Subject: Take-out robot for our 800 to 1,300 t moulding presses

We mould large parts, and operators still lift them out by hand. We need a three-axis traverse take-out robot that enters the open mould from above, takes the part off the moving half, carries it out sideways and lays it flat on a conveyor. We would buy about 150 a year. It should be a middle-priced machine.

Gripper and part weigh 25 kg together, centred 50 mm in front of the gripper's mounting face. That face must work from 400 to 1,350 mm in front of the fixed platen's face, down to 1,200 mm below the platen's top, and from the press centreline to 2,400 mm beside it. Raised, it must clear the platen's top by 150 mm, upright or turned flat. For mould changes by crane, the withdrawn robot may stand no more than 400 mm in front of the platen's face.

Mould-open time costs us money: we want 2.2 m/s vertically, 1.1 m/s sideways and 0.8 m/s across the platen. Picks must repeat within 0.3 mm. The presses run round the clock, about one part a minute.

The robot stands on the fixed platen only; the floor beside the press is taken. The pad there is centred on the press centreline, 660 mm long and 360 mm deep from the platen's face. It has eight M20 threads in two rows of four, 130 mm apart in the row, with the rows 272 mm apart and the first 24 mm behind the face. It can be 3 mm out of level. Headroom above it is 2.7 m, and our crane lifts 1,000 kg.

We have single-phase 220 V, 2.3 kVA, and air at 5 bar. The press has a 32-pin EUROMAP 12 interface, and a fence with a gate contact surrounds the cell. After an emergency stop the arm must stay up and the part gripped. If the air fails, the part must not swing down.

# The design

**What the brief loads**

Coordinates start under the middle of the foot: x along the traverse, y to the rear, z up. I estimate the moving masses at 86 kg for the carriage, 131 kg for the crosswise beam with its housing, 29 kg for the first arm stage and 22 kg for the second with its wrist. With the payload that makes 293 kg.

The worst case for the foot is the carriage fully out. About 900 kg at 1.1 m gives 9.7 kN m. Moving 268 kg out by 1.5 m adds 4.0, and the payload at 2.66 m adds 0.7: about 14 kN m on eight M20 bolts. Tipping about the levelling screws at x = 260 pulls some 9 kN on each outermost bolt; class 8.8 has a proof load of 147.

**Getting from the platen to the conveyor**

1. *A pedestal that leans out under the beam.* An upright column ends at the foot, x = 300, and leaves 2.1 m of free beam at the 2,400 limit. The pedestal's belly rises at 30° and meets the beam at x = 1,397, which leaves 1.0 m. Bending sag grows with the cube of that length, so the column would sag about nine times as much.

2. *A closed steel tube as traverse beam.* The crosswise beam shifts 207 kg by 1.21 m, so the torque changes by 2.5 kN m. A 6 mm trough, 400 × 195, closed by a 15 mm plate has a torsion constant near 1.6 × 10⁸ mm⁴. Over the 1.26 m from pedestal to outermost carriage it twists 0.25 mrad, which lowers a tool 1.69 m in front of it by 0.4 mm. The same walls with an open seam would twist some 300 times more. Diaphragms stand over both ends of the pedestal.

3. *A crosswise beam that slides.* A fixed beam with the arm running along it would always stand out more than 1,100 mm, over the crane's space. The sliding beam draws back until the lift motor is 333 mm in front of the platen.

4. *A two-stage arm.* A single stage needs 1,446 mm of stroke: 1,200 below the platen, 150 of clearance and 96 from hinge to mounting face. With its upper guide block ending at z = 1,222, its top would stand at 2,668. That leaves 32 mm for end plate, belt tensioner and cable loop. Two stages of 850 mm top out at 2,409 with the chain.

**Moving it fast enough**

5. *Traverse: 750 W, 10:1 gearbox, open toothed belt.* A rack this long would usually be joined from shorter pieces. The 32-tooth pulley moves 256 mm a turn: 1.28 m/s at 3,000 rpm. Rated force is 835 N, or 2.8 m/s² on 293 kg. Torque limits hold the peak at 2,300 N, which the belt's teeth bear.

6. *Crosswise: 500 W and a module 2 rack.* The stroke is short enough for a rack, which is stiffer than a belt when the part is pulled off. The 60 mm pinion gives 0.94 m/s and 756 N, or 3.7 m/s² on 207 kg. Backlash is 0.12 mm, set by a shim under the motor bracket.

7. *Lift: 1.5 kW with a spring-applied brake.* The motor stays on the housing. One belt lifts the first stage, and a second doubles the travel. The motor holds (29 + 2 × 47) × 9.81 = 1,207 N of its rated 1,670. At the 2,300 N peak, 1,093 N is left for 29 + 4 × 47 = 217 kg: 5 m/s² at the stage and 10 at the tool, before rotor inertia.

8. *Guides.* The traverse has two size 35 rails, 310 apart, with three blocks each. The crosswise beam has size 30 rails in four long blocks, 300 apart along the beam. Arm stages and payload alone put 1.2 kN m on these at full reach, about 2 kN a block; beam and housing add to that. The arm uses sizes 20 and 25.

**Turning the part flat**

9. *An air cylinder, not a fourth servo.* Only two positions are needed. An 80 mm bore at 0.49 MPa pulls 2,309 N on a 32 mm lever: 74 N m. The payload's centre is 146 mm from the hinge, so it needs 36 N m at rest and 72 at 10 m/s² of lift. Screws against hardened buttons set both ends. Pilot-operated check valves trap the air if the supply fails. An acetal shoe takes the link's side thrust off the piston rod.

**Lines, signals and stopping**

10. *Three energy chains.* The traverse chain starts at x = 1,430, near the middle of its moving end's travel, so it spans only about half the stroke each way. Its 39 links keep the lower run in the tray.

11. *Controls behind the beam.* The safety relay orders a quick stop, then after 0.5 s cuts motor torque, contactors and brake supply. The valves stay powered, so the grip stays. Force-guided relays report the mould area free only while the arm is up or outside the press.

12. *End stops.* The traverse carries ½ × 293 × 1.28² = 240 J into a 340 J absorber. Motor thrust adds 2,300 × 0.025 = 58 J and the rotor as drawn about 42, which leaves nothing: a larger absorber must be chosen. The crosswise slide carries 92 J, plus 57 from thrust and about 22 from its rotor, into one of 210 J.

13. *Fixed covers at the drive pulleys.* Whoever teaches the robot stands inside the fence, where bare pulleys could catch a hand. Two folded sheets under the carriage plate close the space on both sides of the traverse pulley and its idlers. A third stands between the lift pulley and the arm; its roof and the drive cover's floor close that drive above and below. Each ends 5 mm from the belt's back.

**Making 150 a year**

- Frame: S235 plate and flat bar, laser-cut, sawn, folded and welded. Rail seats and shoulders are milled after stress relief, so weld distortion doesn't reach the rails.
- Crosswise beam and both arm stages: 6063-T6 extrusions with milled seats. The volume pays for dies, and thicker walls and corners take the threads.
- Carriage, housing and wrist: mostly milled 6061-T6, which keeps moving mass low. In the arm housing, dowel pairs meet a round hole and a slot, so separately reamed pieces still fit.
- Cabinet and covers: laser-cut, folded DC01. Valve box lid and pan: vacuum-formed ABS.
- Bought: rails, motors, gearboxes, belts, toothed pulleys, bearings, absorbers, cylinder, valves, chains and electrics.

**Assembly and service**

1. Weld, straighten, relieve, machine and paint the frame; fit rails and rear blocks.
2. Run on the carriage with its drive, pulley covers, front blocks and traverse belt already in place. Tighten the rear blocks on their rail.
3. Fit stops and crosswise blocks, slide in the beam, then shim and dowel its drive.
4. Build the first stage with its nose plate on a bench and bolt it to the beam. Lower in the second stage; add cheek, pulley cover, lift drive and end plates.
5. Clamp and tension the belts; fit wrist, valve box, cabinet, chains and covers.

Screwed covers give access to belts and valves. Four M16 threads take lifting eyes.

**Check against the brief**

- Payload 25 kg at 50 mm: met at rest, 74 N m at the wrist against 36. At 10 m/s² of lift the payload needs 72 and the tool plate and cranks add to it, which leaves next to nothing. With a part upright, the controller therefore limits the tool's upward acceleration to 5 m/s², which needs 25 × 14.81 × 0.146 = 54 N m and costs about 0.1 s.
- Reach 400 to 1,350: met, 320 to 1,530.
- Depth 1,200: met, 1,414 at the plate's middle.
- Sideways 0 to 2,400: met, −45 to 2,655.
- Raised clearance 150: met, 190 turned flat.
- Withdrawn 400: met, 333.
- Headroom 2.7 m: met, 2,414 with the levelling screws fully out.
- Pad, bolts and 3 mm of level: met; the foot is 600 × 320, with 5 mm of adjustment.
- Crane limit 1,000 kg: not shown yet. The estimate is 900 kg without lifting gear and the changes below; weigh the first one, and lift the cabinet separately if need be.
- Sideways and crosswise speed: met, 1.28 and 0.94 m/s.
- Vertical speed 2.2 m/s: to be tested. The gearing gives 2.56. At 2.2 the first stage moves at 1.1 m/s, where rated power gives 0.95 × 1,500 / 1.1 = 1,295 N, little above the 1,207 held, so accelerating relies on short-time torque.
- Repeatability 0.3 mm: to be tested. Encoders sit on the motors and don't see belt stretch.
- One part a minute: met; the model's sample cycle moves for 9 s.
- Round-the-clock life: to be worked out for guides, belts and bearings at 525,600 parts a year, then tested.
- 2.3 kVA: missed at the lift's peak. Motor ratings total 2.75 kW, so the axes can't all draw full power together. The controller therefore runs the lift only while the other slides stand, for a longer cycle. Even alone, it takes (1,207 + 217 × 2.5) × 1.1 = 1.9 kW before losses to bring a part up to 2.2 m/s at 5 m/s². Gearbox loss and the 24 V supply make that 2.2 kW, and motor, amplifier and power factor take it past the limit. The controller must ease the acceleration as speed rises; how far, and whether the supply needs power factor correction too, has to be worked out, and the mains current has to be measured.
- Air at 5 bar: to be tested. The wrist is sized for 4.9 bar, which leaves only 0.1 bar for losses in the regulator and hoses; 54 N m needs about 3.6.
- EUROMAP 12 and fence contact: socket fitted, gate wired to the safety relay; signals to be tested.
- Emergency stop: missed if a belt of the arm breaks, since each stage hangs on one; otherwise provided for, with the brake to be tested.
- Air failure: provided for; check valves to be tested.
- Middle price: not costed.

Weak spots, all still open:

- The brake holds the arm through the lift belt. If that breaks, both stages fall: two belts 20 mm wide must take its place, which just fit on the gearbox's shaft. Each bears 2,300 × 20 / 30 = 1,533 N, enough for the 1,207 held; stopping the moving arm on one is to be tested. Their pulley, idlers, clamps and tensioners have to be worked out.
- If the doubling belt breaks at the top, the second stage falls 0.90 m onto its buffer, with 47 × 9.81 × 0.90 = 415 J. Its buffer takes only about 8 J. This belt needs a twin too, in a column about 25 mm wider, and each pair a switch that stops the robot when one belt breaks; the added moving mass has to be worked out.
- The lift buffers stop slow overruns only. At full speed the arm brings ½ × 217 × 1.28² = 178 J before thrust, so absorbers must replace them.
- Away from the pulley covers, the drive belts are unguarded and rely on the fence, which doesn't protect whoever teaches inside it. They need covers as well.
- The crosswise pinion and its rack are bare and can catch a hand during teaching, so they need a fixed cover too.
- A new traverse belt can't be slipped on with the carriage in place; a way to draw it in behind the old one has to be worked out.
- The teaching pendant isn't part of this design; a cabinet gland is ready for its lead.

The model that follows doesn't have the twin belts, their switches, the covers for pinion and belts and the new absorbers yet, and its release waits for them. The limits on the lift belong in the controller's program.

design.py (build123d, millimetres) builds the pieces and their assembly, and ends with product, the parts list, where each made piece names the folder of its shop programs. Its other words: bodies: what moves as one, the first standing still; joins: how the copies of a body hold; joints: a tree, each at 0 in the pose drawn; stops: copies that meet at the end of a range; loops: pins that close a linkage; couples: gears, screws, belts and cables; cables: drawn only; order: each copy with the way it comes from, and how far; show: about six seconds of the product at work; stands: false if it is held, hung or bolted down; mounted: what a wall, door or bench holds; slings: cloth or cord fast to two bodies; edge: stands at a table's edge; yearly: how many are made in a year; spec: the ratings, loads, sizes and flows of such a product; drives: what moves each axis; tools: tool points with their payload. Part 1 of 5:

FILE: design.py
"""Traverse take-out robot for injection moulding presses: three servo slides and a pneumatic flip wrist.

The carriage runs along the traverse beam (x) on an open belt. The crosswise beam slides over the carriage (y) on a rack.
At its nose a two-stage arm runs down (z): an open belt lifts the first stage, and a closed belt doubles its travel.
"""
import math
from collections import namedtuple

from build123d import *


# ---------------------------------------------------------------- sizes
TRAVERSE_RANGE = (-1195, 1505)  # stroke 2700
CROSS_RANGE = (-935, 275)  # stroke 1210, positive toward the moving platen: reach 320 to 1530
STAGE_TRAVEL = 850  # of each stage: 1700 at the tool
FLIP = 90
PAYLOAD = 25

# Foot, pedestal and traverse beam
FOOT_L, FOOT_W, FOOT_T = 600, 320, 25
FOOT_BOLTS = (260, 272)  # pitch of the levelling screws, along and across
JACK_TRAVEL = 5  # of the levelling screws
PLATEN_BOLT_PITCH = 130  # eight M20 into the platen
PEDESTAL_L, PEDESTAL_W, PEDESTAL_H = 560, 220, 645
PEDESTAL_T = 10
BACK_LEAN, BELLY_LEAN = 23, 60  # from upright
BEAM_X = 1350  # middle of the beam from the middle of the foot
TUBE_L, TUBE_W, TUBE_H, TUBE_R = 3468, 400, 195, 18
TUBE_WALL = 6
CAP_T = 6
DIAPHRAGMS, DIAPHRAGM_PITCH, DIAPHRAGM_T, SNIPE = 4, 694, 8, 20  # the first and the third stand over the ends of the pedestal
BED_L, BED_W, BED_T = 3500, 410, 15
TRAVERSE_GAUGE = 310
TRAVERSE_RAIL_L = 3360
PAD_W, PAD_T, PAD_STOCK = 50, 10, 5  # strips under the traverse rails, milled after welding
PAD_L = TRAVERSE_RAIL_L / 2  # the frame is milled one half at a time
DATUM_H = 3  # of the shoulders that the traverse rails and their front blocks lie against
EYE_X, EYE_PITCH, EYE_THREAD = 1100, (1400, 120), 16  # threads for four lifting eyes (DIN 580) round the centre of mass
STOP_T, STOP_SHOULDER = 22, 26
ABSORBER_Z, ABSORBER_REACH, ABSORBER_D, ABSORBER_STROKE = 70, 108, 27, 25
TRAY_X, TRAY_L, TRAY_W, TRAY_T, TRAY_Z = 0, 1680, 165, 3, -158  # chain tray behind the beam
FLAG_L, FLAG_W, FLAG_T = 40, 20, 3  # steel flags on the aluminium beams
CAM_H, CAM_GAP = 15, 3  # cams that stand clear of the metal behind them
ZONE_X = (130, 1500)  # while its switch is over this cam the arm is outside the press
LIMIT_TRIP = 3  # from the end of a stroke to its limit switch
SEAT_D, SEAT_PLAY = 2, 1  # milled seats of rails, blocks and rack: one wall is the datum, the other stands clear

# Carriage, measured from the middle of the crosswise beam
CARRIAGE_X = -200  # from the middle of the traverse beam
PLATE_X, PLATE_Y, PLATE_T = (-220, 310), (-215, 245), 35
TRAVERSE_BLOCK_PITCH = 197
CROSS_GAUGE, CROSS_BLOCK_PITCH = 140, 300
TRAVERSE_AXIS = (235, -55)
SWITCH_AT, SWITCH_D = ((150, -111), (150, 111)), 18  # limits and zone, each on a track of its own
SEAT_X, SEAT_Y, SEAT_T = (-218, -145), (-215, 20), 12  # foot of the crosswise motor's bracket
SHIM_T = 1  # under it, chosen in steps of 0.05 to set the backlash
MOUNT_T, MOUNT_H = 20, 120
PINION_Y, PINION_Z = -60, 75
STOP_POST_PITCH, STOP_POST, DOG = 120, (90, 40, 39), (30, 70, 35)
CROSS_ABSORBER_Z, CROSS_ABSORBER_L, CROSS_ABSORBER_REACH, CROSS_CAP = 20, 140, 72, (23, 14)
OVERTRAVEL = 6  # from the end of the crosswise stroke to its absorber
SENSOR_POST_AT, SENSOR_POST = (139, -160), (20, 60, 48)
SENSOR = (26, 36, 18)
GUARD_X, GUARD_Y, GUARD_H, GUARD_FOOT = (64, 297.5), (-98, 88), 52, 12  # sheets under the plate, on both sides of the traverse belt's wheels

# Crosswise beam, measured from the lower rear edge of the arm housing
NOSE_Y, HOUSING_DROP = -1190, 190
CROSS_L, CROSS_W, CROSS_H = 2130, 200, 195
CROSS_WALL, CROSS_FLOOR, CROSS_PAD, CROSS_CORNER = 8, 15, 18, 44
CROSS_RECESS = (100, 3)  # in the underside, over the absorbers
ACCESS_Y, ACCESS_D = 1000, (13, 18)  # holes in floor and roof, for a driver to tighten the blocks on their rails
CROSS_BOLTS = (168, 165)  # in the corners of both ends
CROSS_RAIL_L, CROSS_RAIL_Y = 2080, 2
MODULE, PINION_TEETH, RACK_TEETH, BACKLASH = 2, 30, 210, 0.12
RACK_W, RACK_H, RACK_Y = 25, 25, 135
PINION_W, PINION_HUB = 22, (44, 30)
SCALE_L, SCALE_H, SCALE_T, SCALE_STEP = 2120, 48, 1.5, 10
SCALE_SLOT = 1  # straight length of the slots under the heads of the scale's outer screws
TICK_W, TICK_D = 0.4, 0.3
TROUGH_L, TROUGH_W, TROUGH_H, TROUGH_FOOT = 1270, 116, 36, 28  # two angles that keep the chain on the beam

# Arm housing and telescope
HOUSING_X, HOUSING_H, HOUSING_T = (-142, 105), 425, 20
DOWEL_SLOT, DOWEL_SLOT_PLAY = 2, 0.03  # straight length of a dowel's slot, and its width over the dowel's size (+-0.015)
CHEEK_D, CHEEK_T = 83, 32
TIE, TIE_T = (22, 70, 40), 12  # angle between the top of the housing and the beam
WALL_H, WALL_D, WALL_NOSE = 410, 175, 215
WALL_RELIEF = (-60, 380)  # room for the belt tensioner when the arm runs onto its buffer
UP_SWITCH_AT, SWITCH_ARM = (-90, -155, 330), (60, 30, 20)
LIFT_AXIS = (-150, 135)  # y, z
LIFT_GAUGE, LIFT_BLOCK_Z = 68, (60, 365)
STOP_BLOCK = (32, 92, 40)
STAGE_W, STAGE_D, STAGE_L, STAGE_Z = 100, 52, 1452, -62  # the depth is between the milled seats
STAGE_WALLS = (12, 9)  # sides, faces
STAGE_RIB = 28  # the side walls run on forward, beside the ram blocks
LIFT_RAIL_L = 1440
END_T, END_PLATE_X, END_PLATE_Y = 16, -150, -24
BUFFER_AT, BUFFER_D, BUFFER_L = (89, -43), 34, 50
RAM_BUFFER = (20, 20)  # catches the second stage if its belt lets go
RAM_W, RAM_D, RAM_L, RAM_Z = 80, 64, 1575, -295
RAM_WALLS = (6, 10)  # the left wall; the other three, whose threads carry the rail, the belt's seat and the wrist
RAM_RAIL_L, RAM_RAIL_Z, RAM_BLOCK_Z = 1320, -80, (-5, 290)
GROOVES, GROOVE_W, GROOVE_D = (-31, -11, 0, 11, 31), 4, 1.5
HOSE_EXIT_Z, HOSE_EXIT_D, LEAD_EXIT_Z, LEAD_EXIT_D = -128, 25, -228, 16
SHEET_T, BRACKET_T, GUIDE_T = 1.5, 2, 3
COLUMN_X, COLUMN_Y = (47, 108), (-193, -108)
HOOD_X, HOOD_Y, HOOD_FLOOR = -71, (-200, -110), -24  # cover of the lift drive; its floor reaches further back than its roof
LIFT_GUARD_AT, LIFT_GUARD, LIFT_GUARD_ROOF = (-92, 1), (22, 177, 287), 48  # x, z; foot, depth, height; width of the roof
BELT_NOTCH = (-102, -45)  # x, y of the corner of the lift belt's notches, in that floor and that roof
GUIDE_TOP, GUIDE_D, GUIDE_FOOT = 930, 36, 32
HEAD_BRACKET_Z, HEAD_BRACKET_D, HEAD_BRACKET_PLAY = (1175, 1382), 34, 0.6
PULLEY_BRACKET = (12, 110, 80)
CLAMP_SEAT_T, RAM_SEAT_FOOT = 10, (41, 19)

# Belts: round-tooth, 8 mm pitch (HTD 8M)
PITCH, BELT_BACK, BELT_LAND = 8, 1.55, 0.69
TOOTH = ((-2.6, 0), (-1.2, 3.1), (1.2, 3.1), (2.6, 0))  # straight flanks
GAP_D, GAP_DEPTH = 6, 3.4
DRIVE_BELT_W, DOUBLING_BELT_W = 30, 20
DRIVE_TEETH, DOUBLING_TEETH = 32, 24
DOUBLING_SPAN, CHEEK_CLAMP_TOOTH, RAM_CLAMP_TOOTH = 171, 45, 124  # in teeth from the lower pulley
IDLER_D, IDLER_W = 100, 34  # the least diameter for the back of the belt
TRAVERSE_IDLERS, LIFT_IDLERS = ((-106, 98), (10, 98)), ((-82, 60), (82, 60))  # from the drive pulley
BEARING_BORE, BEARING_D, BEARING_W, BEARING_SPAN = 15, 35, 11, 30  # 6202-2RS
SEAT_FIT, PIN_FIT, BUSH_FIT = 0.02, 0.01, 0.04  # interference of outer rings, of pins and of bushes
JOURNAL_PLAY = 0.01  # the standing inner rings slide on (g6)
AXLE_COLLAR, AXLE_AF, AXLE_THREAD, AXLE_STUD = 5, 27, 14, 18
AXLE_LAND = (19, 1)  # touches the inner ring only
CLIP_GROOVE, HINGE_GROOVE, CLIP_T = 14.3, 15.2, 1  # DIN 471
CLAMP_TEETH, CLAMP_T, ANCHOR_L, ANCHOR_T, TAKE_UP = 7, 10, 60, 24, 12
TENSIONER_HEEL, DRAW_PITCH = (29, 41), 32  # from the middle of the clamp; the draw studs lie in the plane of the cords

# Wrist, measured from its hinge
HINGE_AT = (0, -129, -532)
TOOL_W, TOOL_H, TOOL_T, TOOL_FACE, TOOL_HOLLOW = 146, 100, 10, 96, 10
HANGER_W, HANGER_T, HANGER_Z = 92, 20, (50, 328)
HANGER_GROOVES, KEEPER_H = (-34, -8, 8, 34), 21
FORK_W, FORK_T = 76, 8
WRIST_HEAD_W, WRIST_HEAD_T, WRIST_STEM = 96, 26, 20  # a flange for the cylinder, and a stem between the forks
FLIP_STROKE, LINK_L, LINK_T, LINK_R, ROD_Y = 50, 68, 10, 11, -27
CRANK_PIN = (0, -31, 17)  # gives the long lever with the tool upright, where the load's moment is greatest
SPARE_STROKE = 0.8  # the air cushion brakes the piston, and the stop screws end the flip just short of the cap
CRANK_TAIL, STOP_BAR_AT, STOP_BAR_SECTION = (54, -7), (45, -24), (24, 16)  # y, z of the tail's lower corner and of the bar
STOP_SCREW_X, UPRIGHT_LEVER = 19, 41
REST_HEAD, REST_SHANK = (10, 6), (6, 8.5)  # hardened buttons that meet the stop screws, DIN 6321
CRANK_T, CRANK_Z, END_PLAY = 24, (-24, 30), 0.1
HINGE_D, HINGE_HEAD, PIN_D, RUNNING_FIT = 16, (38, 4), 10, 0.05
CLEVIS, CLEVIS_SLOT, HEAD_BORE = (24, 20, 38), 10.4, 36
CLEVIS_DROP, ROD_THREAD, ROD_STUD = 26, 12, 13
SHOE_W, SHOE_H, SHOE_GROOVE, SHOE_PLAY = 40, 25, (12, 6), 0.1  # guides the clevis
SHOE_SCREW_PITCH, SHOE_SCREW_INSET = 18, 15
CYLINDER_BORE, CYLINDER_ROD, ROD_TAPPED = 80, 20, 20
CYLINDER_E, CYLINDER_L, CYLINDER_TG, CYLINDER_WH, CYLINDER_PORT = 95.5, 104, 72, 10, 8.2  # ISO 21287
G18_D, G18_PITCH = 9.73, 0.907  # G1/8
MANIFOLD, MANIFOLD_AT, CIRCUITS, CIRCUIT_PITCH = (22, 36, 94), (51, -154, -251), 5, 18
ELBOW_H, ELBOW_REACH = 13, 21
TOOL_SOCKET_Z, TOOL_SOCKET_D = -180, 12  # M12 socket (IEC 61076-2-101) for the gripper's two sensors
BUNDLE_R, BUNDLE_TIE_X = 6.4, 50

# Valve box, measured from the top of its deck
DECK_Z, DECK_T, SEAM_Z = 448, 8, 20
BOX_Y, BOX_STEP = (-25, 450), (-122, 102)
LID_X, PAN_X = (-275, 75), (-312, 78)
SHELL_T, SHELL_DRAFT, SHELL_CORNER, SHELL_EDGE, LID_SHOULDER = 3, 3, 28, 16, 95
WINDOW_CORNER = 5  # of the chains' windows in the lid
SKIRT_H, SKIRT_GAP, RIM_GAP = 6, 2, 0.5  # the lid's brim covers the pan's rim, and its skirt hangs outside it
BRIM_SCREWS_AT = ((-294, 10), (-294, 415))
PAN_SLOPE = (240, -25)  # the floor leaves the flat at this y, and meets the rear wall at this z
PILLAR_L, PILLAR_AF, PILLAR_THREAD = 132, 13, 6
POST_AT, POST_W, POST_WALL, POST_FOOT, POST_PLATE_T = (-172, 175), 80, 4, (96, 136), 12
RISER = (96, 30, 25)
ISLAND_AT, ISLAND = (-165, 375), (140, 90, 66)
IO_BOARD_AT, IO_BOARD, RELAY_BOARD, BOARD_T, BOARD_LIFT = (-62, 170), (150, 80), (200, 100), 1.6, 10
TERMINAL_INSET, TERMINAL_H = 8, 7  # from a board's edge and from its face
BOARD_SPACER, BRIM_SPACER = (3, 5.5, BOARD_LIFT, 6, 7), (5, 8, SEAM_Z, 8, 12)  # thread, across flats, height, stud, depth
IO_TERMINALS = {"carriage switches": -50, "valves": -20, "bus": 11, "arm switches": 42}  # along the board
RELAY_TERMINALS = {"to press": (-56, 1), "safety relay": (-8, 1), "from press": (52, 1),
                   "orders": (-62, -1), "supply": (-8, -1), "arm position": (12, -1), "signals": (58, -1)}  # along the board, and at which edge

# Cabinet, measured from the middle of its lower front edge
CABINET_AT = (917, 200, 243)
CABINET_W, CABINET_D, CABINET_H, CABINET_T = 800, 412, 600, 2  # width and height
CABINET_LIP = 25
JAMB_W, DOOR_GAP, DOOR_FLANGE, DOOR_PLAY = 20, 3, 16, 2
GASKET_W, GASKET_T, GASKET_INSET = 8, 4, 4
DOOR_HINGE, DOOR_HINGE_PITCH, KNUCKLE_D = (44, 50, 3), 400, 10  # a leaf, from the pin
PANEL, PANEL_Y, PANEL_Z = (740, 410, 4), 16, 235
VENT_AT, VENT = (240, 313), (288, 135, 14)
VENT_FILTER = (240, 110, 10)
FAN_AT, FAN, FAN_HOLES = (73, 210), (120, 38), 105
GLANDS_AT, GLAND_HOLE = ((-232, 100), (-105, 100)), 16.5
WALL_GLANDS_AT = ((38, 552), (82, 552), (200, 192))  # air hose, pressure switch, fence gate
PRESS_WINDOW = (60, 76)  # for both inserts of the EUROMAP 12 socket
FLOOR_EARTH, DOOR_EARTH, FRAME_EARTH = (-60, 200), (-50, 100), (-290, 510)
WASHER_T, LUG_T, LUG_BARREL = 1.6, 1.5, (6, 10, 20)  # barrel: diameter, from, to
CLINCH, STANDOFF_D = {4: (5.4, 7.9, 2), 6: (8.7, 11, 4)}, 7.1  # self-clinching nuts: shank, body, height
UPPER_ROW, LOWER_ROW, WIRE_LANE = 235, 150, 192  # the terminals of both rows face the lane between them

# Profile rails and flanged blocks to the usual sizes 35, 30 (long), 25 and 20
Guide = namedtuple("Guide", "width height waist pitch screw sink total gap wing body flange length steel along across bolt tapped")
GUIDE_35 = Guide(34, 29, 25, 80, 8, 12, 48, 7.5, 100, 68, 18, 112.4, 80, 62, 82, 8, 10)
GUIDE_30 = Guide(28, 26, 20.5, 80, 8, 12, 42, 6, 90, 58, 16, 120.4, 93, 52, 72, 8, 10)
GUIDE_25 = Guide(23, 22, 16.6, 60, 6, 9, 36, 5.5, 70, 46, 14, 84, 58, 45, 57, 6, 8)
GUIDE_20 = Guide(20, 17.5, 14.6, 60, 5, 8.5, 30, 4.6, 63, 42, 10, 77.5, 50.5, 40, 53, 5, 6)

# Servo motors on planetary gearboxes; lengths run back from the gearbox's face
Flange = namedtuple("Flange", "pilot circle bolt length")  # of a motor, with its screws
Drive = namedtuple("Drive", "frame pilot holes bolt shaft stub key square neck_d neck adapter motor body cap_d cap axle flange watts")
TRAVERSE_DRIVE = Drive(115, 110, 92, 8, 32, 65, (10, 8, 50), 66, 105, 136, 160, 150, 140, 112, 45, 22, Flange(130, 165, 10, 30), 750)
LIFT_DRIVE = Drive(115, 110, 92, 8, 32, 65, (10, 8, 50), 75, 140, 123, 141, 176, 135, 140, 55, 28, Flange(114.3, 200, 12, 30), 1500)
CROSS_DRIVE = Drive(90, 80, 70.7, 6, 22, 63, (6, 6, 32), 55, 84, 94, 110, 130, 135, 105, 55, 22, Flange(110, 145, 8, 25), 500)
RATED_RPM, TOP_RPM = 2000, 3000
RATIO, PILOT_H, MOTOR_FLANGE, SOCKET_D, SOCKET_H = 10, 6, 12, 28, 18
PLUG_L, ANGLE_PLUG = 150, (40, 100)

# Energy chains: section, link pitch, bend radius, length of a crossbar, diameters of the cables, number of air tubes
Chain = namedtuple("Chain", "width height pitch radius bar cables tubes")
TRAVERSE_CHAIN = Chain(120, 75, 62, 170, 58, (10, 8, 8, 10, 8, 10, 8, 10), 0)
CROSS_CHAIN = Chain(100, 55, 50, 120, 24, (10, 8, 5, 6), 7)
LIFT_CHAIN = Chain(76, 50, 62, 116, 28, (6,), 7)
CHAIN_SIDE, CHAIN_COLLAR, TONGUE_L, TONGUE_T, TUBE_D = 8, 30, 30, 6, 6
TRAVERSE_LINKS = 39
TRAVERSE_MOUTHS, CROSS_MOUTHS, LIFT_MOUTHS = (80, 40), (175, 405), (520, 1335)  # where each chain begins and ends

# Screws: pitch, clearance hole, counterbore, head of ISO 4762, key; heads of ISO 7380
Thread = namedtuple("Thread", "pitch clear sink head key")
METRIC = {3: Thread(0.5, 3.4, 6.5, 5.5, 2.5), 4: Thread(0.7, 4.5, 8, 7, 3), 5: Thread(0.8, 5.5, 10, 8.5, 4), 6: Thread(1, 6.6, 11, 10, 5),
          8: Thread(1.25, 9, 15, 13, 6), 10: Thread(1.5, 11, 18, 16, 8), 12: Thread(1.75, 13.5, 20, 18, 10),
          14: Thread(2, 15.5, 24, 21, 12), 16: Thread(2, 17.5, 26, 24, 14), 20: Thread(2.5, 22, 33, 30, 17)}
BUTTON = {3: (5.7, 1.65, 2), 4: (7.6, 2.2, 2.5), 5: (9.5, 2.75, 3), 6: (10.5, 3.3, 4)}
DRILL_POINT, LEAD_IN = 140, 0.5

# ---------------------------------------------------------------- helpers
RIGHT, LEFT, REAR, FRONT, UP, DOWN = (1, 0, 0), (-1, 0, 0), (0, 1, 0), (0, -1, 0), (0, 0, 1), (0, 0, -1)
STANDING = (Align.CENTER, Align.CENTER, Align.MIN)
CUT = Mode.SUBTRACT
Screws = namedtuple("Screws", "kind d length grip sunk places")
FASTENINGS = []


def facing(point, z, x=None):
    """A place at the point, with its z axis (and x axis) turned as given."""
    return Plane(origin=point, z_dir=z, x_dir=x).location


def both(size):
    return -size / 2, size / 2


def corners(along, across, z=0):
    return [(x, y, z) for x in both(along) for y in both(across)]


def row(count, pitch, middle=0):
    return [middle + (k - (count - 1) / 2) * pitch for k in range(count)]


def screws(frames, d, length, grip, points, out=UP, sunk=0, head="Screw"):
    """A set of like screws in each frame: their heads bear at the points, face outward, and clamp the grip."""
    frames = frames if isinstance(frames, list) else [frames]
    FASTENINGS.append(Screws(f"{head} M{d}x{length}", d, length, grip, sunk, [f * facing(p, out) for f in frames for p in points]))
    return FASTENINGS[-1]


def dowels(frames, d, length, grip, points, out=UP):
    """Pins that are driven in through the grip until their middles are at the points, in the joint's face."""
    frames = frames if isinstance(frames, list) else [frames]
    FASTENINGS.append(Screws(f"Dowel {d}x{length}", d, length, grip, grip, [f * facing(p, out) * Pos(0, 0, -length / 2) for f in frames for p in points]))
    return FASTENINGS[-1]


def seats(gauge, width):
    """From wall to wall of the seats of two rails; the inner walls are the datums."""
    return [sorted((side * (gauge - width) / 2, side * ((gauge + width) / 2 + SEAT_PLAY))) for side in (-1, 1)]


def block(x, y, z, mode=Mode.ADD):
    """A box between the given pairs of coordinates."""
    with Locations((min(x), min(y), min(z))):
        Box(abs(x[1] - x[0]), abs(y[1] - y[0]), abs(z[1] - z[0]), align=Align.MIN, mode=mode)


def rod(d, z0, z1, mode=Mode.ADD):
    with Locations((0, 0, min(z0, z1))):
        Cylinder(d / 2, abs(z1 - z0), align=STANDING, mode=mode)


def hexagon(across, z0, z1, mode=Mode.ADD):
    with BuildSketch(Plane.XY.offset(z0)) as flats:
        RegularPolygon(across / 2, 6, major_radius=False)
    extrude(flats.sketch, amount=z1 - z0, mode=mode)


def turned(profile):
    """The solid that a profile of (diameter, z) sweeps about z."""
    return Solid.revolve(Face(Wire.make_polygon([(d / 2, 0, z) for d, z in profile])), 360, Axis.Z)


def tapped_hole(d, depth):
    """A blind thread that runs down from z = 0, with its tap drill three pitches deeper."""
    core, floor = d - METRIC[d].pitch, depth + 3 * METRIC[d].pitch
    point = core / 2 / math.tan(math.radians(DRILL_POINT / 2))
    return turned([(0, 0), (d, 0), (d, -depth), (core, -depth), (core, -floor), (0, -floor - point)])


def blind_bore(d, depth):
    """A reamed hole that runs down from z = 0 and ends in the drill's point."""
    return turned([(0, 0), (d, 0), (d, -depth), (0, -depth - d / 2 / math.tan(math.radians(DRILL_POINT / 2)))])


def pilot_bore(d, length):
    """A fitting bore that runs down from z = 0, with a lead-in at its mouth."""
    return turned([(0, 0), (d + 2 * LEAD_IN, 0), (d, -LEAD_IN), (d, -length), (0, -length)])


def cut_at(origin, places, tool):
    with Locations(*[origin.inverse() * p for p in places]):
        add(tool, mode=CUT)


def clear(origin, *sets):
    """Clearance holes, and counterbores for sunk heads, in the piece that stands at origin."""
    for s in sets:
        size = METRIC[s.d]
        mouth = [(0, s.sunk), (size.sink, s.sunk), (size.sink, 0)] if s.sunk else [(0, 0)]
        cut_at(origin, s.places, turned([*mouth, (size.clear, 0), (size.clear, -s.grip), (0, -s.grip)]))


def thread_depth(s):
    return math.ceil(s.length - s.grip + 2 * METRIC[s.d].pitch)


def tap(origin, *sets, through=None):
    """The screws' threads in the piece that stands at origin: blind, or through a wall of that thickness."""
    for s in sets:
        tool = turned([(0, 0), (s.d, 0), (s.d, -through), (0, -through)]) if through else tapped_hole(s.d, thread_depth(s))
        cut_at(origin, [p * Pos(0, 0, -s.grip) for p in s.places], tool)


def ream(origin, *sets, spare=2):
    """The dowels' holes in the piece that stands at origin: through their grip, and on past their tips."""
    for s in sets:
        top = s.length / 2 + s.grip
        cut_at(origin, [p * Pos(0, 0, top) for p in s.places], blind_bore(s.d, top + spare))


def hole_and_slot(origin, *pairs):
    """Through the grip of each pair of dowels: a reamed hole that locates on the first, and a slot that points at it and clocks on the second."""
    for s in pairs:
        ream(origin, s._replace(places=s.places[:1]))
        first, second = (Plane(origin.inverse() * p).offset(s.length / 2) for p in s.places)
        with BuildSketch(Plane(second.origin, first.origin - second.origin, second.z_dir)) as slot:
            SlotCenterToCenter(DOWEL_SLOT, s.d + DOWEL_SLOT_PLAY)
        extrude(slot.sketch, amount=s.grip, mode=CUT)


def clinch_holes(origin, nuts, d, wall):
    with Locations(*[origin.inverse() * p for p in nuts]):
        rod(CLINCH[d][0], -wall, 0, CUT)


class Track:
    """A flat path of straights (a length) and arcs (an angle to the left, a radius): the line of a belt, a chain or a bent sheet."""

    def __init__(self, start, heading, *moves):
        self.legs, self.length = [], 0
        pose = (*start, math.radians(heading))
        for move in moves:
            length, bend = (abs(math.radians(move[0])) * move[1], math.copysign(1 / move[1], move[0])) if isinstance(move, tuple) else (move, 0)
            self.legs.append((self.length, length, bend, pose))
            self.length += length
            pose = self.pose(self.length)

    def pose(self, s):
        begin, _, bend, (x, y, a) = next((leg for leg in self.legs[::-1] if leg[0] <= s), self.legs[0])
        if not bend:
            return x + (s - begin) * math.cos(a), y + (s - begin) * math.sin(a), a
        b = a + bend * (s - begin)
        return x + (math.sin(b) - math.sin(a)) / bend, y - (math.cos(b) - math.cos(a)) / bend, b

    def at(self, s, left=0):
        x, y, a = self.pose(s)
        return x - left * math.sin(a), y + left * math.cos(a)

    def edges(self, left=0):
        return [Edge.make_three_point_arc(self.at(s, left), self.at(s + n / 2, left), self.at(s + n, left)) if bend
                else Edge.make_line(self.at(s, left), self.at(s + n, left)) for s, n, bend, _ in self.legs]

    def band(self, width):
        a, b = both(width)
        ends = [Edge.make_line(self.at(s, a), self.at(s, b)) for s in (0, self.length)]
        return Face(Wire([*self.edges(a), ends[1], *self.edges(b)[::-1], ends[0]]))

    def place(self, s):
        x, y, a = self.pose(s)
        return Location((x, y, 0), (0, 0, math.degrees(a)))


def folded(start, heading, t, legs, turns):
    """The section of a sheet with square bends of inside radius t; legs are measured on its middle plane, turns are +1 to the left."""
    r, moves = 1.5 * t, []
    for k, leg in enumerate(legs):
        moves.append(leg - r * (k > 0) - r * (k < len(turns)))
        moves += [(90 * turn, r) for turn in turns[k:k + 1]]
    return Track(start, heading, *moves).band(t)


# ---------------------------------------------------------------- datums and places
BASE = Location()
PEDESTAL = Pos(0, 0, FOOT_T)
BED = Pos(BEAM_X, 0, FOOT_T + PEDESTAL_H + TUBE_H + BED_T)
TUBE = BED * Pos(0, 0, -BED_T - TUBE_H / 2)
TRAY = BED * Pos(TRAY_X, TUBE_W / 2, TRAY_Z)
CARRIAGE = BED * Pos(CARRIAGE_X, 0, PAD_T + GUIDE_35.total - DATUM_H + PLATE_T)
ARM = CARRIAGE * Pos(0, NOSE_Y, GUIDE_30.total - 2 * SEAT_D - HOUSING_DROP)
CROSS = ARM * Pos(0, 0, HOUSING_DROP + CROSS_H / 2)
WRIST = ARM * Pos(HINGE_AT)
BOX = CARRIAGE * Pos(0, 0, DECK_Z)
CABINET = Pos(CABINET_AT)

# Frame
PEDESTAL_SIDES = [PEDESTAL * Pos(0, y, 0) for y in both(PEDESTAL_W - PEDESTAL_T)]
PEDESTAL_BACK = PEDESTAL * Pos(-PEDESTAL_L / 2, 0, 0) * Rot(0, BACK_LEAN, 0)
PEDESTAL_BELLY = PEDESTAL * Pos(PEDESTAL_L / 2, 0, 0) * Rot(0, BELLY_LEAN, 0)
END_CAPS = [TUBE * facing((x, 0, 0), RIGHT, REAR) for x in both(TUBE_L + CAP_T)]
DIAPHRAGM_PLACES = [TUBE * facing((k * DIAPHRAGM_PITCH - BEAM_X, 0, 0), RIGHT, REAR) for k in range(DIAPHRAGMS)]
TRAVERSE_RAILS = [BED * Pos(0, y, PAD_T) for y in both(TRAVERSE_GAUGE)]
PADS = [p * Pos(x, 0, 0) * Rot(0, 0, turn) for p, turn in zip(TRAVERSE_RAILS, (0, 180)) for x in both(PAD_L)]
STOP_BRACKETS = [BED * Pos(x, 0, 0) for x in both(BED_L - STOP_T)]
ABSORBERS = [BED * facing((x, 0, ABSORBER_Z), way, REAR) for x, way in zip(both(BED_L - 2 * STOP_T), (RIGHT, LEFT))]
ABSORBER_NUTS = [p * nut for p in ABSORBERS for nut in (Location(), facing((0, 0, -STOP_T), DOWN))]
AIR_UNIT = BED * facing((-930, TUBE_W / 2, -85), REAR, LEFT)

# Carriage
TRAVERSE_BLOCKS = [p * Pos(x, 0, 0) for p in TRAVERSE_RAILS for x in row(3, TRAVERSE_BLOCK_PITCH, CARRIAGE_X + sum(PLATE_X) / 2)]
CROSS_BLOCKS = [CARRIAGE * facing(p, DOWN, REAR) for p in corners(CROSS_GAUGE, CROSS_BLOCK_PITCH, GUIDE_30.total - SEAT_D)]
TRAVERSE_GEAR = CARRIAGE * Pos(TRAVERSE_AXIS)
SEAT = CARRIAGE * Pos(SEAT_X[1], SEAT_Y[0], SHIM_T)
MOUNT = SEAT * Pos(0, 0, SEAT_T)
RIB = MOUNT * Pos(-MOUNT_T, 0, 0)
SEAT_W, SEAT_L = SEAT_X[1] - SEAT_X[0], SEAT_Y[1] - SEAT_Y[0]
CROSS_GEAR = CARRIAGE * facing((SEAT_X[1] - MOUNT_T, PINION_Y, PINION_Z), LEFT, UP)
STOP_POSTS = [CARRIAGE * Pos(0, y, -SEAT_D) for y in both(STOP_POST_PITCH)]
CROSS_ABSORBERS = [p * facing((0, y, CROSS_ABSORBER_Z), way, RIGHT) for p, y, way in zip(STOP_POSTS, both(STOP_POST[1]), (FRONT, REAR))]
ABSORBER_NUTS += [p * nut for p in CROSS_ABSORBERS for nut in (Location(), facing((0, 0, -STOP_POST[1]), DOWN, RIGHT))]
SWITCHES = [CARRIAGE * Pos(p) for p in SWITCH_AT]
SENSOR_POST_PLACE = CARRIAGE * Pos(SENSOR_POST_AT)
TRAVERSE_GUARDS = [CARRIAGE * Pos(x, 0, -PLATE_T) for x in GUARD_X]
POST = CARRIAGE * Pos(POST_AT)
POST_L = DECK_Z - DECK_T - 2 * POST_PLATE_T
POST_TUBE, POST_CAP = POST * Pos(0, 0, POST_PLATE_T), POST * Pos(0, 0, POST_PLATE_T + POST_L)

# Crosswise beam
CROSS_RAILS = [ARM * facing((x, CROSS_RAIL_Y + CROSS_RAIL_L / 2, HOUSING_DROP + SEAT_D), DOWN, REAR) for x in both(CROSS_GAUGE)]
RACK_PITCH, PINION_R = math.pi * MODULE, MODULE * PINION_TEETH / 2
RACK_L = RACK_TEETH * RACK_PITCH
RACK_LEAD = ((PINION_Y - NOSE_Y - RACK_Y) // RACK_PITCH + 0.5) * RACK_PITCH  # a gap stands over the pinion's top tooth
RACK = CARRIAGE * Pos(SEAT_D - CROSS_W / 2 - RACK_W / 2, PINION_Y - RACK_LEAD, PINION_Z + PINION_R)
PINION = CROSS_GEAR * Pos(0, 0, -CROSS_DRIVE.stub)
DOG_GAP = (STOP_POST_PITCH + STOP_POST[1]) / 2 + CROSS_ABSORBER_REACH + OVERTRAVEL + DOG[1] / 2
DOGS = [ARM * facing((0, y - NOSE_Y, HOUSING_DROP + CROSS_RECESS[1]), DOWN, RIGHT) for y in (CROSS_RANGE[0] - DOG_GAP, CROSS_RANGE[1] + DOG_GAP)]
SCALE = CROSS * facing((CROSS_W / 2, CROSS_L / 2, (CROSS_H - SCALE_H) / 2), RIGHT, REAR)
TAIL = CROSS * facing((0, CROSS_L, 0), REAR, RIGHT)
BEAM_TOP = HOUSING_DROP + CROSS_H
TROUGHS = [ARM * Pos(0, CROSS_L - TROUGH_L / 2, BEAM_TOP) * Rot(0, 0, turn) * Pos(TROUGH_W / 2, 0, 0) for turn in (0, 180)]

# Arm
CHEEK = ARM * Pos(HOUSING_X[1], -HOUSING_T, 0)
WALL = ARM * Pos(HOUSING_X[0], 0, 0)
TIE_PLACE = ARM * Pos(HOUSING_X[1] - CHEEK_T / 2, 0, BEAM_TOP)
LIFT_GUARD_PLACE = ARM * Pos(LIFT_GUARD_AT[0], -HOUSING_T, LIFT_GUARD_AT[1])
STOP_BLOCK_PLACE = ARM * Pos(HOUSING_X[1] - STOP_BLOCK[0] / 2, -55, HOUSING_H)
LIFT_GEAR = WALL * facing((-HOUSING_T, *LIFT_AXIS), LEFT, UP)
JUNCTION = WALL * facing((-HOUSING_T, -120, 340), LEFT, FRONT)
STAGE_BACK = SEAT_D - HOUSING_T - GUIDE_20.total
RAM_BACK = STAGE_BACK - STAGE_D - GUIDE_25.total + SEAT_D
RAM_FRONT = RAM_BACK - RAM_D
STAGE = ARM * Pos(0, STAGE_BACK - STAGE_D / 2, STAGE_Z)
RAM = ARM * Pos(0, RAM_BACK - RAM_D / 2, RAM_Z)
LIFT_RAILS = [ARM * facing((x, STAGE_BACK, STAGE_Z + STAGE_L / 2), REAR, UP) for x in both(LIFT_GAUGE)]
LIFT_BLOCKS = [ARM * facing((x, STAGE_BACK, z), REAR, UP) for x in both(LIFT_GAUGE) for z in LIFT_BLOCK_Z]
RAM_RAIL = ARM * facing((0, RAM_BACK - SEAT_D, RAM_RAIL_Z + RAM_RAIL_L / 2), REAR, UP)
RAM_BLOCKS = [ARM * facing((0, RAM_BACK - SEAT_D, z), REAR, UP) for z in RAM_BLOCK_Z]
END_PLATES = [ARM * Pos(0, 0, z) for z in (STAGE_Z - END_T / 2, STAGE_Z + STAGE_L + END_T / 2)]
LIFT_BUFFERS = [ARM * facing((*BUFFER_AT, z), way) for z, way in ((STAGE_Z, UP), (STAGE_Z + STAGE_L, DOWN))]
COLUMN = ARM * Pos(COLUMN_X[1], COLUMN_Y[0], STAGE_Z - END_T)
HEAD_BRACKET = ARM * Pos(0, RAM_FRONT, HEAD_BRACKET_Z[0])
GUIDE_Y = RAM_FRONT + 2 * LIFT_CHAIN.radius + LIFT_CHAIN.height
CHAIN_GUIDE = ARM * Pos(0, GUIDE_Y, BEAM_TOP)
SENSORS = [SENSOR_POST_PLACE * facing((0, 0, SENSOR_POST[2]), UP, FRONT), ARM * Pos(0, -7, HOUSING_H), ARM * facing(UP_SWITCH_AT, UP, REAR)]
SWITCH_ARM_PLACE = WALL * Pos(0, *UP_SWITCH_AT[1:])
PAST_END = both(FLAG_L + 2 * LIMIT_TRIP)
CAMS = [*[BED * Pos(SWITCH_AT[0]) * Pos(CARRIAGE_X + end + past, 0) for end, past in zip(TRAVERSE_RANGE, PAST_END)],
        ARM * facing((-RAM_W / 2, UP_SWITCH_AT[1], UP_SWITCH_AT[2] + SENSOR[2] / 2), LEFT, UP)]  # the last, on the second stage, alone says that the arm is up
ZONE_CAM, ZONE_L = BED * Pos(sum(ZONE_X) / 2, SWITCH_AT[1][1]), ZONE_X[1] - ZONE_X[0]
CROSS_FLAGS = [CARRIAGE * facing((CROSS_W / 2, SENSOR_POST_AT[1] + end + past, SENSOR_POST[2] + SENSOR[2] / 2), RIGHT, REAR) for end, past in zip(CROSS_RANGE, PAST_END)]
LIFT_FLAGS = [ARM * facing((0, STAGE_BACK + SEAT_D, HOUSING_H + SENSOR[2] / 2 + end + past), REAR, UP) for end, past in zip((0, STAGE_TRAVEL), PAST_END)]
LEAD_EXIT, HOSE_EXIT = (RAM * facing((0, 0, z - RAM_Z), way) * Pos(0, 0, RAM_W / 2 - wall) for z, way, wall in zip((LEAD_EXIT_Z, HOSE_EXIT_Z), (LEFT, RIGHT), RAM_WALLS))
TOOL_SOCKET = RAM * facing((-RAM_W / 2, 0, TOOL_SOCKET_Z - RAM_Z), LEFT)
BUNDLE_TIE = RAM * facing((BUNDLE_TIE_X, 0, HOSE_EXIT_Z - RAM_Z), RIGHT, REAR)

# Belts. An open belt is laid out from its gearbox: x along the belt, the idlers at +y
DRIVE_R, DOUBLING_R = (n * PITCH / (2 * math.pi) for n in (DRIVE_TEETH, DOUBLING_TEETH))
BELT_PLANE = AXLE_COLLAR + BEARING_SPAN / 2  # from the face that carries the axles
TRAVERSE_BELT = TRAVERSE_GEAR * Pos(0, 0, -PLATE_T - BELT_PLANE)
LIFT_BELT = LIFT_GEAR * Pos(0, 0, -HOUSING_T - BELT_PLANE)
# The middles of each belt's clamps. The second is drawn toward its wall; the lift's first hangs under the lower end plate
TRAVERSE_ENDS = [x - CARRIAGE_X - TRAVERSE_AXIS[0] - gap for x, gap in zip(both(BED_L - 2 * STOP_T - 2 * TENSIONER_HEEL[1]), (0, TAKE_UP))]
LIFT_ENDS = [STAGE_Z + z - LIFT_AXIS[1] for z in (-END_T - ANCHOR_L / 2, STAGE_L - TAKE_UP - TENSIONER_HEEL[1])]
BELT_ENDS = [belt * Pos(x, idlers[0][1] + IDLER_D / 2, 0) * Rot(0, turn, 0) for belt, idlers, ends, turns in (
    (TRAVERSE_BELT, TRAVERSE_IDLERS, TRAVERSE_ENDS, (180, 0)), (LIFT_BELT, LIFT_IDLERS, LIFT_ENDS, (0, 0))) for x, turn in zip(ends, turns)]
ANCHOR, TENSIONERS = BELT_ENDS[2], [*BELT_ENDS[:2], BELT_ENDS[3]]
ON_BELT = facing((0, BELT_BACK + BELT_LAND, 0), FRONT, RIGHT)  # a clamp plate's toothed face, from the belt's back
WIDE_CLAMPS = [p * ON_BELT for p in BELT_ENDS]
DRIVE_PULLEYS = [TRAVERSE_BELT, LIFT_BELT]
IDLERS = [belt * Pos(p) for belt, idlers in zip(DRIVE_PULLEYS, (TRAVERSE_IDLERS, LIFT_IDLERS)) for p in idlers]
DOUBLING_X = STAGE_W / 2 + PULLEY_BRACKET[0] + BELT_PLANE
DOUBLING_Y = -HOUSING_T - CHEEK_D - CLAMP_SEAT_T - BELT_BACK - DOUBLING_R
DOUBLING_BELT = ARM * facing((DOUBLING_X, DOUBLING_Y, STAGE_Z + PULLEY_BRACKET[2] / 2), LEFT, UP)
DOUBLING_PULLEYS = [DOUBLING_BELT * Pos(x, 0, 0) for x in (0, DOUBLING_SPAN * PITCH)]
PULLEY_BRACKETS = [p * Pos(0, 0, BELT_PLANE + PULLEY_BRACKET[0] / 2) for p in DOUBLING_PULLEYS]
BRACKET_REACH = STAGE_BACK - STAGE_D / 2 - DOUBLING_Y
BRACKET_SHOULDER = BRACKET_REACH - STAGE_D / 2 - STAGE_RIB - 0.2
RAM_BUFFER_PLACE = PULLEY_BRACKETS[0] * facing((PULLEY_BRACKET[2] / 2, 0, 0), RIGHT)
CHEEK_SEAT = DOUBLING_BELT * Pos(CHEEK_CLAMP_TOOTH * PITCH, DOUBLING_R + BELT_BACK, 0) * Rot(0, 0, 180)
RAM_SEAT = DOUBLING_BELT * Pos(RAM_CLAMP_TOOTH * PITCH, -DOUBLING_R - BELT_BACK, 0)
NARROW_CLAMPS = [CHEEK_SEAT * ON_BELT, RAM_SEAT * ON_BELT]
WHEELS = IDLERS + DOUBLING_PULLEYS
AXLES = [p * facing((0, 0, BELT_PLANE), DOWN) for p in WHEELS]
BEARINGS = [p * Pos(0, 0, z) for p in AXLES for z in (AXLE_COLLAR, AXLE_COLLAR + BEARING_SPAN - BEARING_W)]
BEARING_SPACERS = [p * Pos(0, 0, AXLE_COLLAR + BEARING_W) for p in AXLES]
AXLE_CLIPS = [p * Pos(0, 0, AXLE_COLLAR + BEARING_SPAN) for p in AXLES]

# Wrist
ROD_PIN = (0, ROD_Y, CRANK_PIN[2] + math.sqrt(LINK_L**2 - (ROD_Y - CRANK_PIN[1]) ** 2))
HEAD_Z = ROD_PIN[2] + CLEVIS_DROP + CYLINDER_WH + SPARE_STROKE
HANGER_BACK, HEAD_FRONT = RAM_FRONT - HINGE_AT[1], ROD_Y - WRIST_HEAD_W / 2
HANGER_RELIEF = (both(HANGER_W), (HEAD_FRONT - HANGER_BACK, 0), (-2, RAM_Z - HINGE_AT[2] - HANGER_Z[0]))  # for the cylinder
HANGER = WRIST * Pos(0, HANGER_BACK, HANGER_Z[0])
KEEPER = WRIST * Pos(0, HANGER_BACK, HANGER_Z[1])
WRIST_HEAD = WRIST * Pos(0, ROD_Y, HEAD_Z)
SHOE = WRIST_HEAD * Pos(0, -WRIST_HEAD_W / 2, -WRIST_HEAD_T - WRIST_STEM)
SHOE_T = (WRIST_HEAD_W - CLEVIS[1]) / 2 - SHOE_PLAY
CYLINDER = WRIST_HEAD * facing((0, 0, CYLINDER_L), DOWN, RIGHT)
FLOW_CONTROLS = [CYLINDER * facing((CYLINDER_E / 2, 0, z), RIGHT, mouth) for z, mouth in ((CYLINDER_PORT, FRONT), (CYLINDER_L - CYLINDER_PORT, (0, -1, -1)))]
REED_SWITCHES = [CYLINDER * Pos(-CYLINDER_E / 2, y, z) for y, z in ((-10, 25), (10, 74))]
FORKS = [WRIST * Pos(x, 0, 0) for x in both(FORK_W + FORK_T)]
CRANK_PITCH = FORK_W - 2 * (1 + END_PLAY) - CRANK_T
CRANKS = [WRIST * Pos(x, 0, 0) for x in both(CRANK_PITCH)]
HINGE_BUSHES = [WRIST * facing((x, 0, 0), way) for x, way in zip(both(CRANK_PITCH + CRANK_T), (LEFT, RIGHT))]
HINGE_PIN = WRIST * facing((HANGER_W / 2, 0, 0), LEFT)
CRANK_PIN_L = 70
CLEVIS_PLACE = WRIST * Pos(ROD_PIN)
LINK = WRIST * facing(CRANK_PIN, RIGHT, Vector(ROD_PIN) - Vector(CRANK_PIN))
TOOL = WRIST * facing((0, -TOOL_FACE, 0), FRONT, RIGHT)
STOP_BAR = WRIST * Pos(0, *STOP_BAR_AT)
RESTS = [WRIST * facing(p, DOWN) for p in ((-STOP_SCREW_X, STOP_BAR_AT[1], CRANK_Z[0]), (STOP_SCREW_X, UPRIGHT_LEVER, CRANK_TAIL[1]))]  # flipped, upright
MANIFOLD_PLACE = ARM * Pos(MANIFOLD_AT)
ELBOWS = [MANIFOLD_PLACE * facing((0, y, z), way, mouth) for y, way, mouth in zip(both(MANIFOLD[1]), (FRONT, REAR), ((1, 0, 1), RIGHT)) for z in row(CIRCUITS, CIRCUIT_PITCH)]

# Energy chains: each lies in its own xy plane, and starts along x at its first mouth
TRAVERSE_CHAIN_Y = 290
TRAVERSE_LOOP = BED * facing((TRAVERSE_MOUTHS[0], TRAVERSE_CHAIN_Y, TRAY_Z + TRAVERSE_CHAIN.height / 2), FRONT, RIGHT)
CROSS_LOOP = ARM * facing((0, CROSS_MOUTHS[0], BEAM_TOP + CROSS_CHAIN.height / 2), RIGHT, REAR)
LIFT_LOOP = ARM * facing((0, GUIDE_Y - LIFT_CHAIN.height / 2, LIFT_MOUTHS[0]), RIGHT, UP)

def sagging_track(end, radius, length, level=90, knee=200):
    """Out along the tray, round the bend, and up a slope to a level end at the given point. The shorter the chain, the steeper the slope."""
    a, spare = 0, length - end.X - 2 * level - math.pi * radius
    for _ in range(20):
        rise = end.Y - radius * (1 + math.cos(a)) - knee * (1 - math.cos(a))
        a = 2 * math.atan2(rise, spare - (knee - radius) * (a + math.sin(a)))
    sag, slope = math.degrees(a), rise / math.sin(a)
    return Track((0, 0), 0, end.X + level + (knee - radius) * math.sin(a) + slope * math.cos(a), (180 - sag, radius), slope, (sag, knee), level)


TRAVERSE_CHAIN_L = TRAVERSE_LINKS * TRAVERSE_CHAIN.pitch + 2 * CHAIN_COLLAR
TRAVERSE_TRACK = sagging_track((TRAVERSE_LOOP.inverse() * BOX * Pos(TRAVERSE_MOUTHS[1], 0, RISER[2] + TRAVERSE_CHAIN.height / 2)).position, TRAVERSE_CHAIN.radius, TRAVERSE_CHAIN_L, 50)
CROSS_TRACK = Track((0, 0), 0, 1850, (180, CROSS_CHAIN.radius), NOSE_Y + CROSS_MOUTHS[0] + 1850 - CROSS_MOUTHS[1])
LIFT_TRACK = Track((0, 0), 0, 930, (180, LIFT_CHAIN.radius), LIFT_MOUTHS[0] + 930 - LIFT_MOUTHS[1])
RISERS = [BOX * Pos(TRAVERSE_MOUTHS[1] - TONGUE_L / 2, TRAVERSE_CHAIN_Y, 0) * Rot(0, 0, 90), BOX * Pos(0, CROSS_MOUTHS[1] - TONGUE_L / 2, 0)]

# Valve box
LID_PILLARS = [BOX * Pos(p) for p in ((-162, 25), (30, 145), (-70, 410))]
PAN_PILLARS = [BOX * facing((*p, -DECK_T), DOWN) for p in ((-265, 25), (-265, 215), (30, 200))]
BRIM_SPACERS = [BOX * Pos(p) for p in BRIM_SCREWS_AT]
ISLAND_PLACE = BOX * Pos(ISLAND_AT)
IO_BOARD_PLACE = BOX * Pos(*IO_BOARD_AT, BOARD_LIFT)
CABLE_WINDOW = (-55, 298)  # in the deck
PAN_OUTLETS = ((339, -32), (365, -32))  # y, z in the right wall, for the traverse motor's leads
PAN_DROPS = ((-245, 165), (-245, 120))  # x, y in the floor, for the crosswise motor's and the switches' leads
DROP_D, OUTLET_D, OUTLET_GROOVE = 30, 18, 4.5
DROPS = [BOX * facing((*p, -DECK_T - PILLAR_L), DOWN) for p in PAN_DROPS]
OUTLETS = [BOX * facing((PAN_X[1] - (SEAM_Z - z) * math.tan(math.radians(SHELL_DRAFT)) - (OUTLET_GROOVE - SHELL_T) / 2, y, z), RIGHT) for y, z in PAN_OUTLETS]

# Cabinet. Units on the panel: x of the middle, row, width, height, depth
Unit = namedtuple("Unit", "x row width height depth")
UNITS = {"Traverse amplifier": Unit(130, UPPER_ROW, 70, 170, 170), "Crosswise amplifier": Unit(215, UPPER_ROW, 50, 170, 150),
         "Lift amplifier": Unit(305, UPPER_ROW, 85, 170, 180), "Controller": Unit(0, UPPER_ROW, 130, 170, 140),
         "Power supply": Unit(-120, UPPER_ROW, 50, 160, 110), "Mains filter": Unit(-210, UPPER_ROW, 60, 120, 90),
         "Braking resistor": Unit(305, LOWER_ROW, 60, 90, 110), "Circuit breaker": Unit(-310, LOWER_ROW, 36, 85, 90),
         "Contactor": Unit(-190, LOWER_ROW, 45, 80, 100), "Second contactor": Unit(-265, LOWER_ROW, 45, 80, 100),
         "Safety relay": Unit(-125, LOWER_ROW, 45, 90, 115), "Terminal strip": Unit(-30, LOWER_ROW, 110, 60, 95)}
PANEL_PLACE = CABINET * facing((0, PANEL_Y + PANEL[2], PANEL_Z), REAR, LEFT)
UNIT_PLACES = {name: PANEL_PLACE * Pos(-u.x, u.row - PANEL_Z + (u.height if u.row == UPPER_ROW else -u.height) / 2, 0) for name, u in UNITS.items()}
RELAY_BOARD_AT = (150, 85)
RELAY_BOARD_PLACE = PANEL_PLACE * Pos(-RELAY_BOARD_AT[0], RELAY_BOARD_AT[1] - PANEL_Z, BOARD_LIFT)
PANEL_HOLES = corners(PANEL[0] - 20, PANEL[1] - 20)
PANEL_STANDOFFS = [PANEL_PLACE * Pos(p) * Pos(0, 0, -PANEL_Y - PANEL[2]) for p in PANEL_HOLES]
LEFT_WALL, RIGHT_WALL = (CABINET * facing((x, 0, 0), RIGHT, REAR) for x in (-CABINET_W / 2, CABINET_W / 2 - CABINET_T))
DOOR = CABINET * facing((0, CABINET_D + DOOR_GAP, CABINET_H / 2), REAR, LEFT)
DOOR_HOLES = [(x, y) for x in row(3, 350) for y in both(CABINET_H - 32)]
DOOR_NUTS = [DOOR * facing((*p, -DOOR_GAP - CABINET_T), DOWN) for p in DOOR_HOLES]
JAMBS = [DOOR * Pos(x, 0, -DOOR_GAP - CABINET_T) for x in both(CABINET_W - 2 * CABINET_T - JAMB_W)]
DOOR_LEAVES = [DOOR * Pos((CABINET_W + KNUCKLE_D) / 2, y, CABINET_T + KNUCKLE_D / 2) for y in both(DOOR_HINGE_PITCH)]
WALL_LEAVES = [p * facing((0, 0, 0), RIGHT, UP) for p in DOOR_LEAVES]
VENT_HOOD = RIGHT_WALL * Pos(*VENT_AT, CABINET_T)
TRANSIT_AT = (TRAVERSE_CHAIN_Y - CABINET_AT[1], TRAVERSE_LOOP.position.Z - CABINET_AT[2])
TRANSIT = RIGHT_WALL * Pos(*TRANSIT_AT, CABINET_T)
FAN_PLACE = CABINET * Pos(*FAN_AT, CABINET_T)
GLANDS = [*[CABINET * facing(p, DOWN) for p in GLANDS_AT], *[LEFT_WALL * facing(p, DOWN) for p in WALL_GLANDS_AT]]
GLAND_NUTS = [p * facing((0, 0, -CABINET_T), DOWN) for p in GLANDS]
EARTH_LUGS = [CABINET * facing((*FLOOR_EARTH, CABINET_T), UP, FRONT), CABINET * facing((DOOR_EARTH[0], CABINET_D + DOOR_GAP, DOOR_EARTH[1]), FRONT, UP),
              CABINET * facing((FRAME_EARTH[0], CABINET_T, FRAME_EARTH[1]), REAR, DOWN)]
EARTH_STUDS = [p * Pos(0, 0, -CABINET_T) for p in EARTH_LUGS[:2]]
CONTROLS_AT = ((110, WIRE_LANE), (260, 450), (290, WIRE_LANE))  # y, z on the left wall
MAIN_SWITCH, STOP_BUTTON, PRESS_SOCKET = (LEFT_WALL * facing(p, DOWN, LEFT) for p in CONTROLS_AT)


def board_holes(size, z=0):
    return corners(size[0] - 10, size[1] - 10, z)


BOARD_SPACERS = [board * Pos(p) for board, size in ((IO_BOARD_PLACE, IO_BOARD), (RELAY_BOARD_PLACE, RELAY_BOARD)) for p in board_holes(size, -BOARD_LIFT)]


# ---------------------------------------------------------------- screws
def rail_screws(rails, g, rail_length, length):
    return screws(rails, g.screw, length, g.height - g.sink, [(x, 0, g.height - g.sink) for x in row(rail_length // g.pitch, g.pitch)])


def block_screws(blocks, g, length):
    """Through the block's flange, from the rail's side."""
    return screws(blocks, g.bolt, length, g.flange, corners(g.along, g.across, g.total - g.flange), DOWN)


def plate_screws(blocks, g, length, grip, sunk=0):
    """Through the plate into the block's threads; they are tightened with the block on its rail."""
    return screws(blocks, g.tapped, length, grip, corners(g.along, g.across, g.total + grip), UP, sunk)


def gearbox_screws(place, d, wall, length, seat=0):
    sunk = seat + d.bolt + 1
    return screws(place, d.bolt, length, wall - sunk, corners(d.holes, d.holes, sunk - wall), DOWN, sunk)


def motor_holes(d, z=0):
    return corners(d.flange.circle / math.sqrt(2), d.flange.circle / math.sqrt(2), z)


def motor_screws(place, d):
    return screws(place, d.flange.bolt, d.flange.length, MOTOR_FLANGE, motor_holes(d, d.adapter + MOTOR_FLANGE))


def hub_screw(place, d):
    return screws(place, 6, 10, 0, [(0, -d.axle / 2 - 10, d.neck - 14)], FRONT, head="Set screw")


def clamp_screws(clamps, belt_width):
    return screws(clamps, 5, 20, CLAMP_T + BELT_BACK + BELT_LAND, corners(4 * PITCH, belt_width + 10, -CLAMP_T), DOWN)


def draw_studs(tensioner):
    return screws(tensioner, 8, 55, 44, [(TENSIONER_HEEL[1] + 44, BELT_BACK, z) for z in both(DRAW_PITCH)], RIGHT, head="Stud")


def cam_screws(cams, places):
    return screws(cams, 4, 16, 10, [(x, 0, 10) for x in places], UP, CAM_H - 10)


def flag_screws(flags):
    return screws(flags, 3, 8, FLAG_T, [(x, 0, FLAG_T) for x in both(FLAG_L - 16)], head="Button screw")


def tab_screws(place, height):
    return screws(place, 4, 8, 3, [(0, y, 3) for y in both(height + 16)])


def nuts_behind(wall, *sets):
    """The seats of the screws' nuts, behind a wall of that thickness."""
    return [p * facing((0, 0, -s.grip - wall), DOWN) for s in sets for p in s.places]


# Socket screws are of class 12.9. Axles, studs and all screws on moving links go in with threadlocker, unless they have a lock nut
FOOT_SCREWS = screws(BASE, 20, FOOT_T + JACK_TRAVEL, JACK_TRAVEL, [(x, y, FOOT_T + JACK_TRAVEL) for x in row(3, FOOT_BOLTS[0]) for y in both(FOOT_BOLTS[1])], head="Hex screw")
TRAVERSE_RAIL_SCREWS = rail_screws(TRAVERSE_RAILS, GUIDE_35, TRAVERSE_RAIL_L, 35)
CROSS_RAIL_SCREWS = rail_screws(CROSS_RAILS, GUIDE_30, CROSS_RAIL_L, 30)
LIFT_RAIL_SCREWS = rail_screws(LIFT_RAILS, GUIDE_20, LIFT_RAIL_L, 20)
RAM_RAIL_SCREWS = rail_screws(RAM_RAIL, GUIDE_25, RAM_RAIL_L, 25)
TRAVERSE_BLOCK_SCREWS = block_screws(TRAVERSE_BLOCKS[:3], GUIDE_35, 35)
REAR_BLOCK_SCREWS = [plate_screws(TRAVERSE_BLOCKS[3:5], GUIDE_35, 35, 19, PLATE_T - DATUM_H - 19), plate_screws(TRAVERSE_BLOCKS[5], GUIDE_35, 45, PLATE_T - DATUM_H)]
CROSS_BLOCK_SCREWS = block_screws(CROSS_BLOCKS, GUIDE_30, 35)
LIFT_BLOCK_SCREWS = plate_screws(LIFT_BLOCKS, GUIDE_20, 20, 11, HOUSING_T - SEAT_D - 11)
RAM_BLOCK_SCREWS = block_screws(RAM_BLOCKS, GUIDE_25, 25)
STOP_SCREWS = screws(STOP_BRACKETS, 12, 40, STOP_SHOULDER, [(0, y, STOP_SHOULDER) for y in (*both(128), *both(86))])
TRAY_SCREWS = screws(TRAY, 6, 10, TRAY_T, [(x, TRAY_T, 42) for x in row(6, 310, TRAY_L / 2)], REAR)
CAM_SCREWS, UP_CAM_SCREWS, ZONE_SCREWS = cam_screws(CAMS[:2], both(FLAG_L - 16)), cam_screws(CAMS[2], both(FLAG_L - 16)), cam_screws(ZONE_CAM, row(6, 260))
CROSS_FLAG_SCREWS, LIFT_FLAG_SCREWS = flag_screws(CROSS_FLAGS), flag_screws(LIFT_FLAGS)
AIR_UNIT_SCREWS = screws(AIR_UNIT, 6, 10, 3, [(x, 0, 3) for x in both(84)])

GEARS = {"Traverse": (TRAVERSE_GEAR, TRAVERSE_DRIVE), "Crosswise": (CROSS_GEAR, CROSS_DRIVE), "Lift": (LIFT_GEAR, LIFT_DRIVE)}
GEARBOX_SCREWS = {"Traverse": gearbox_screws(*GEARS["Traverse"], PLATE_T, 35, DATUM_H), "Crosswise": gearbox_screws(*GEARS["Crosswise"], MOUNT_T, 25),
                  "Lift": gearbox_screws(*GEARS["Lift"], HOUSING_T, 25)}
MOTOR_SCREWS = {axis: motor_screws(*gear) for axis, gear in GEARS.items()}
HUB_SCREWS = {axis: hub_screw(*gear) for axis, gear in GEARS.items()}
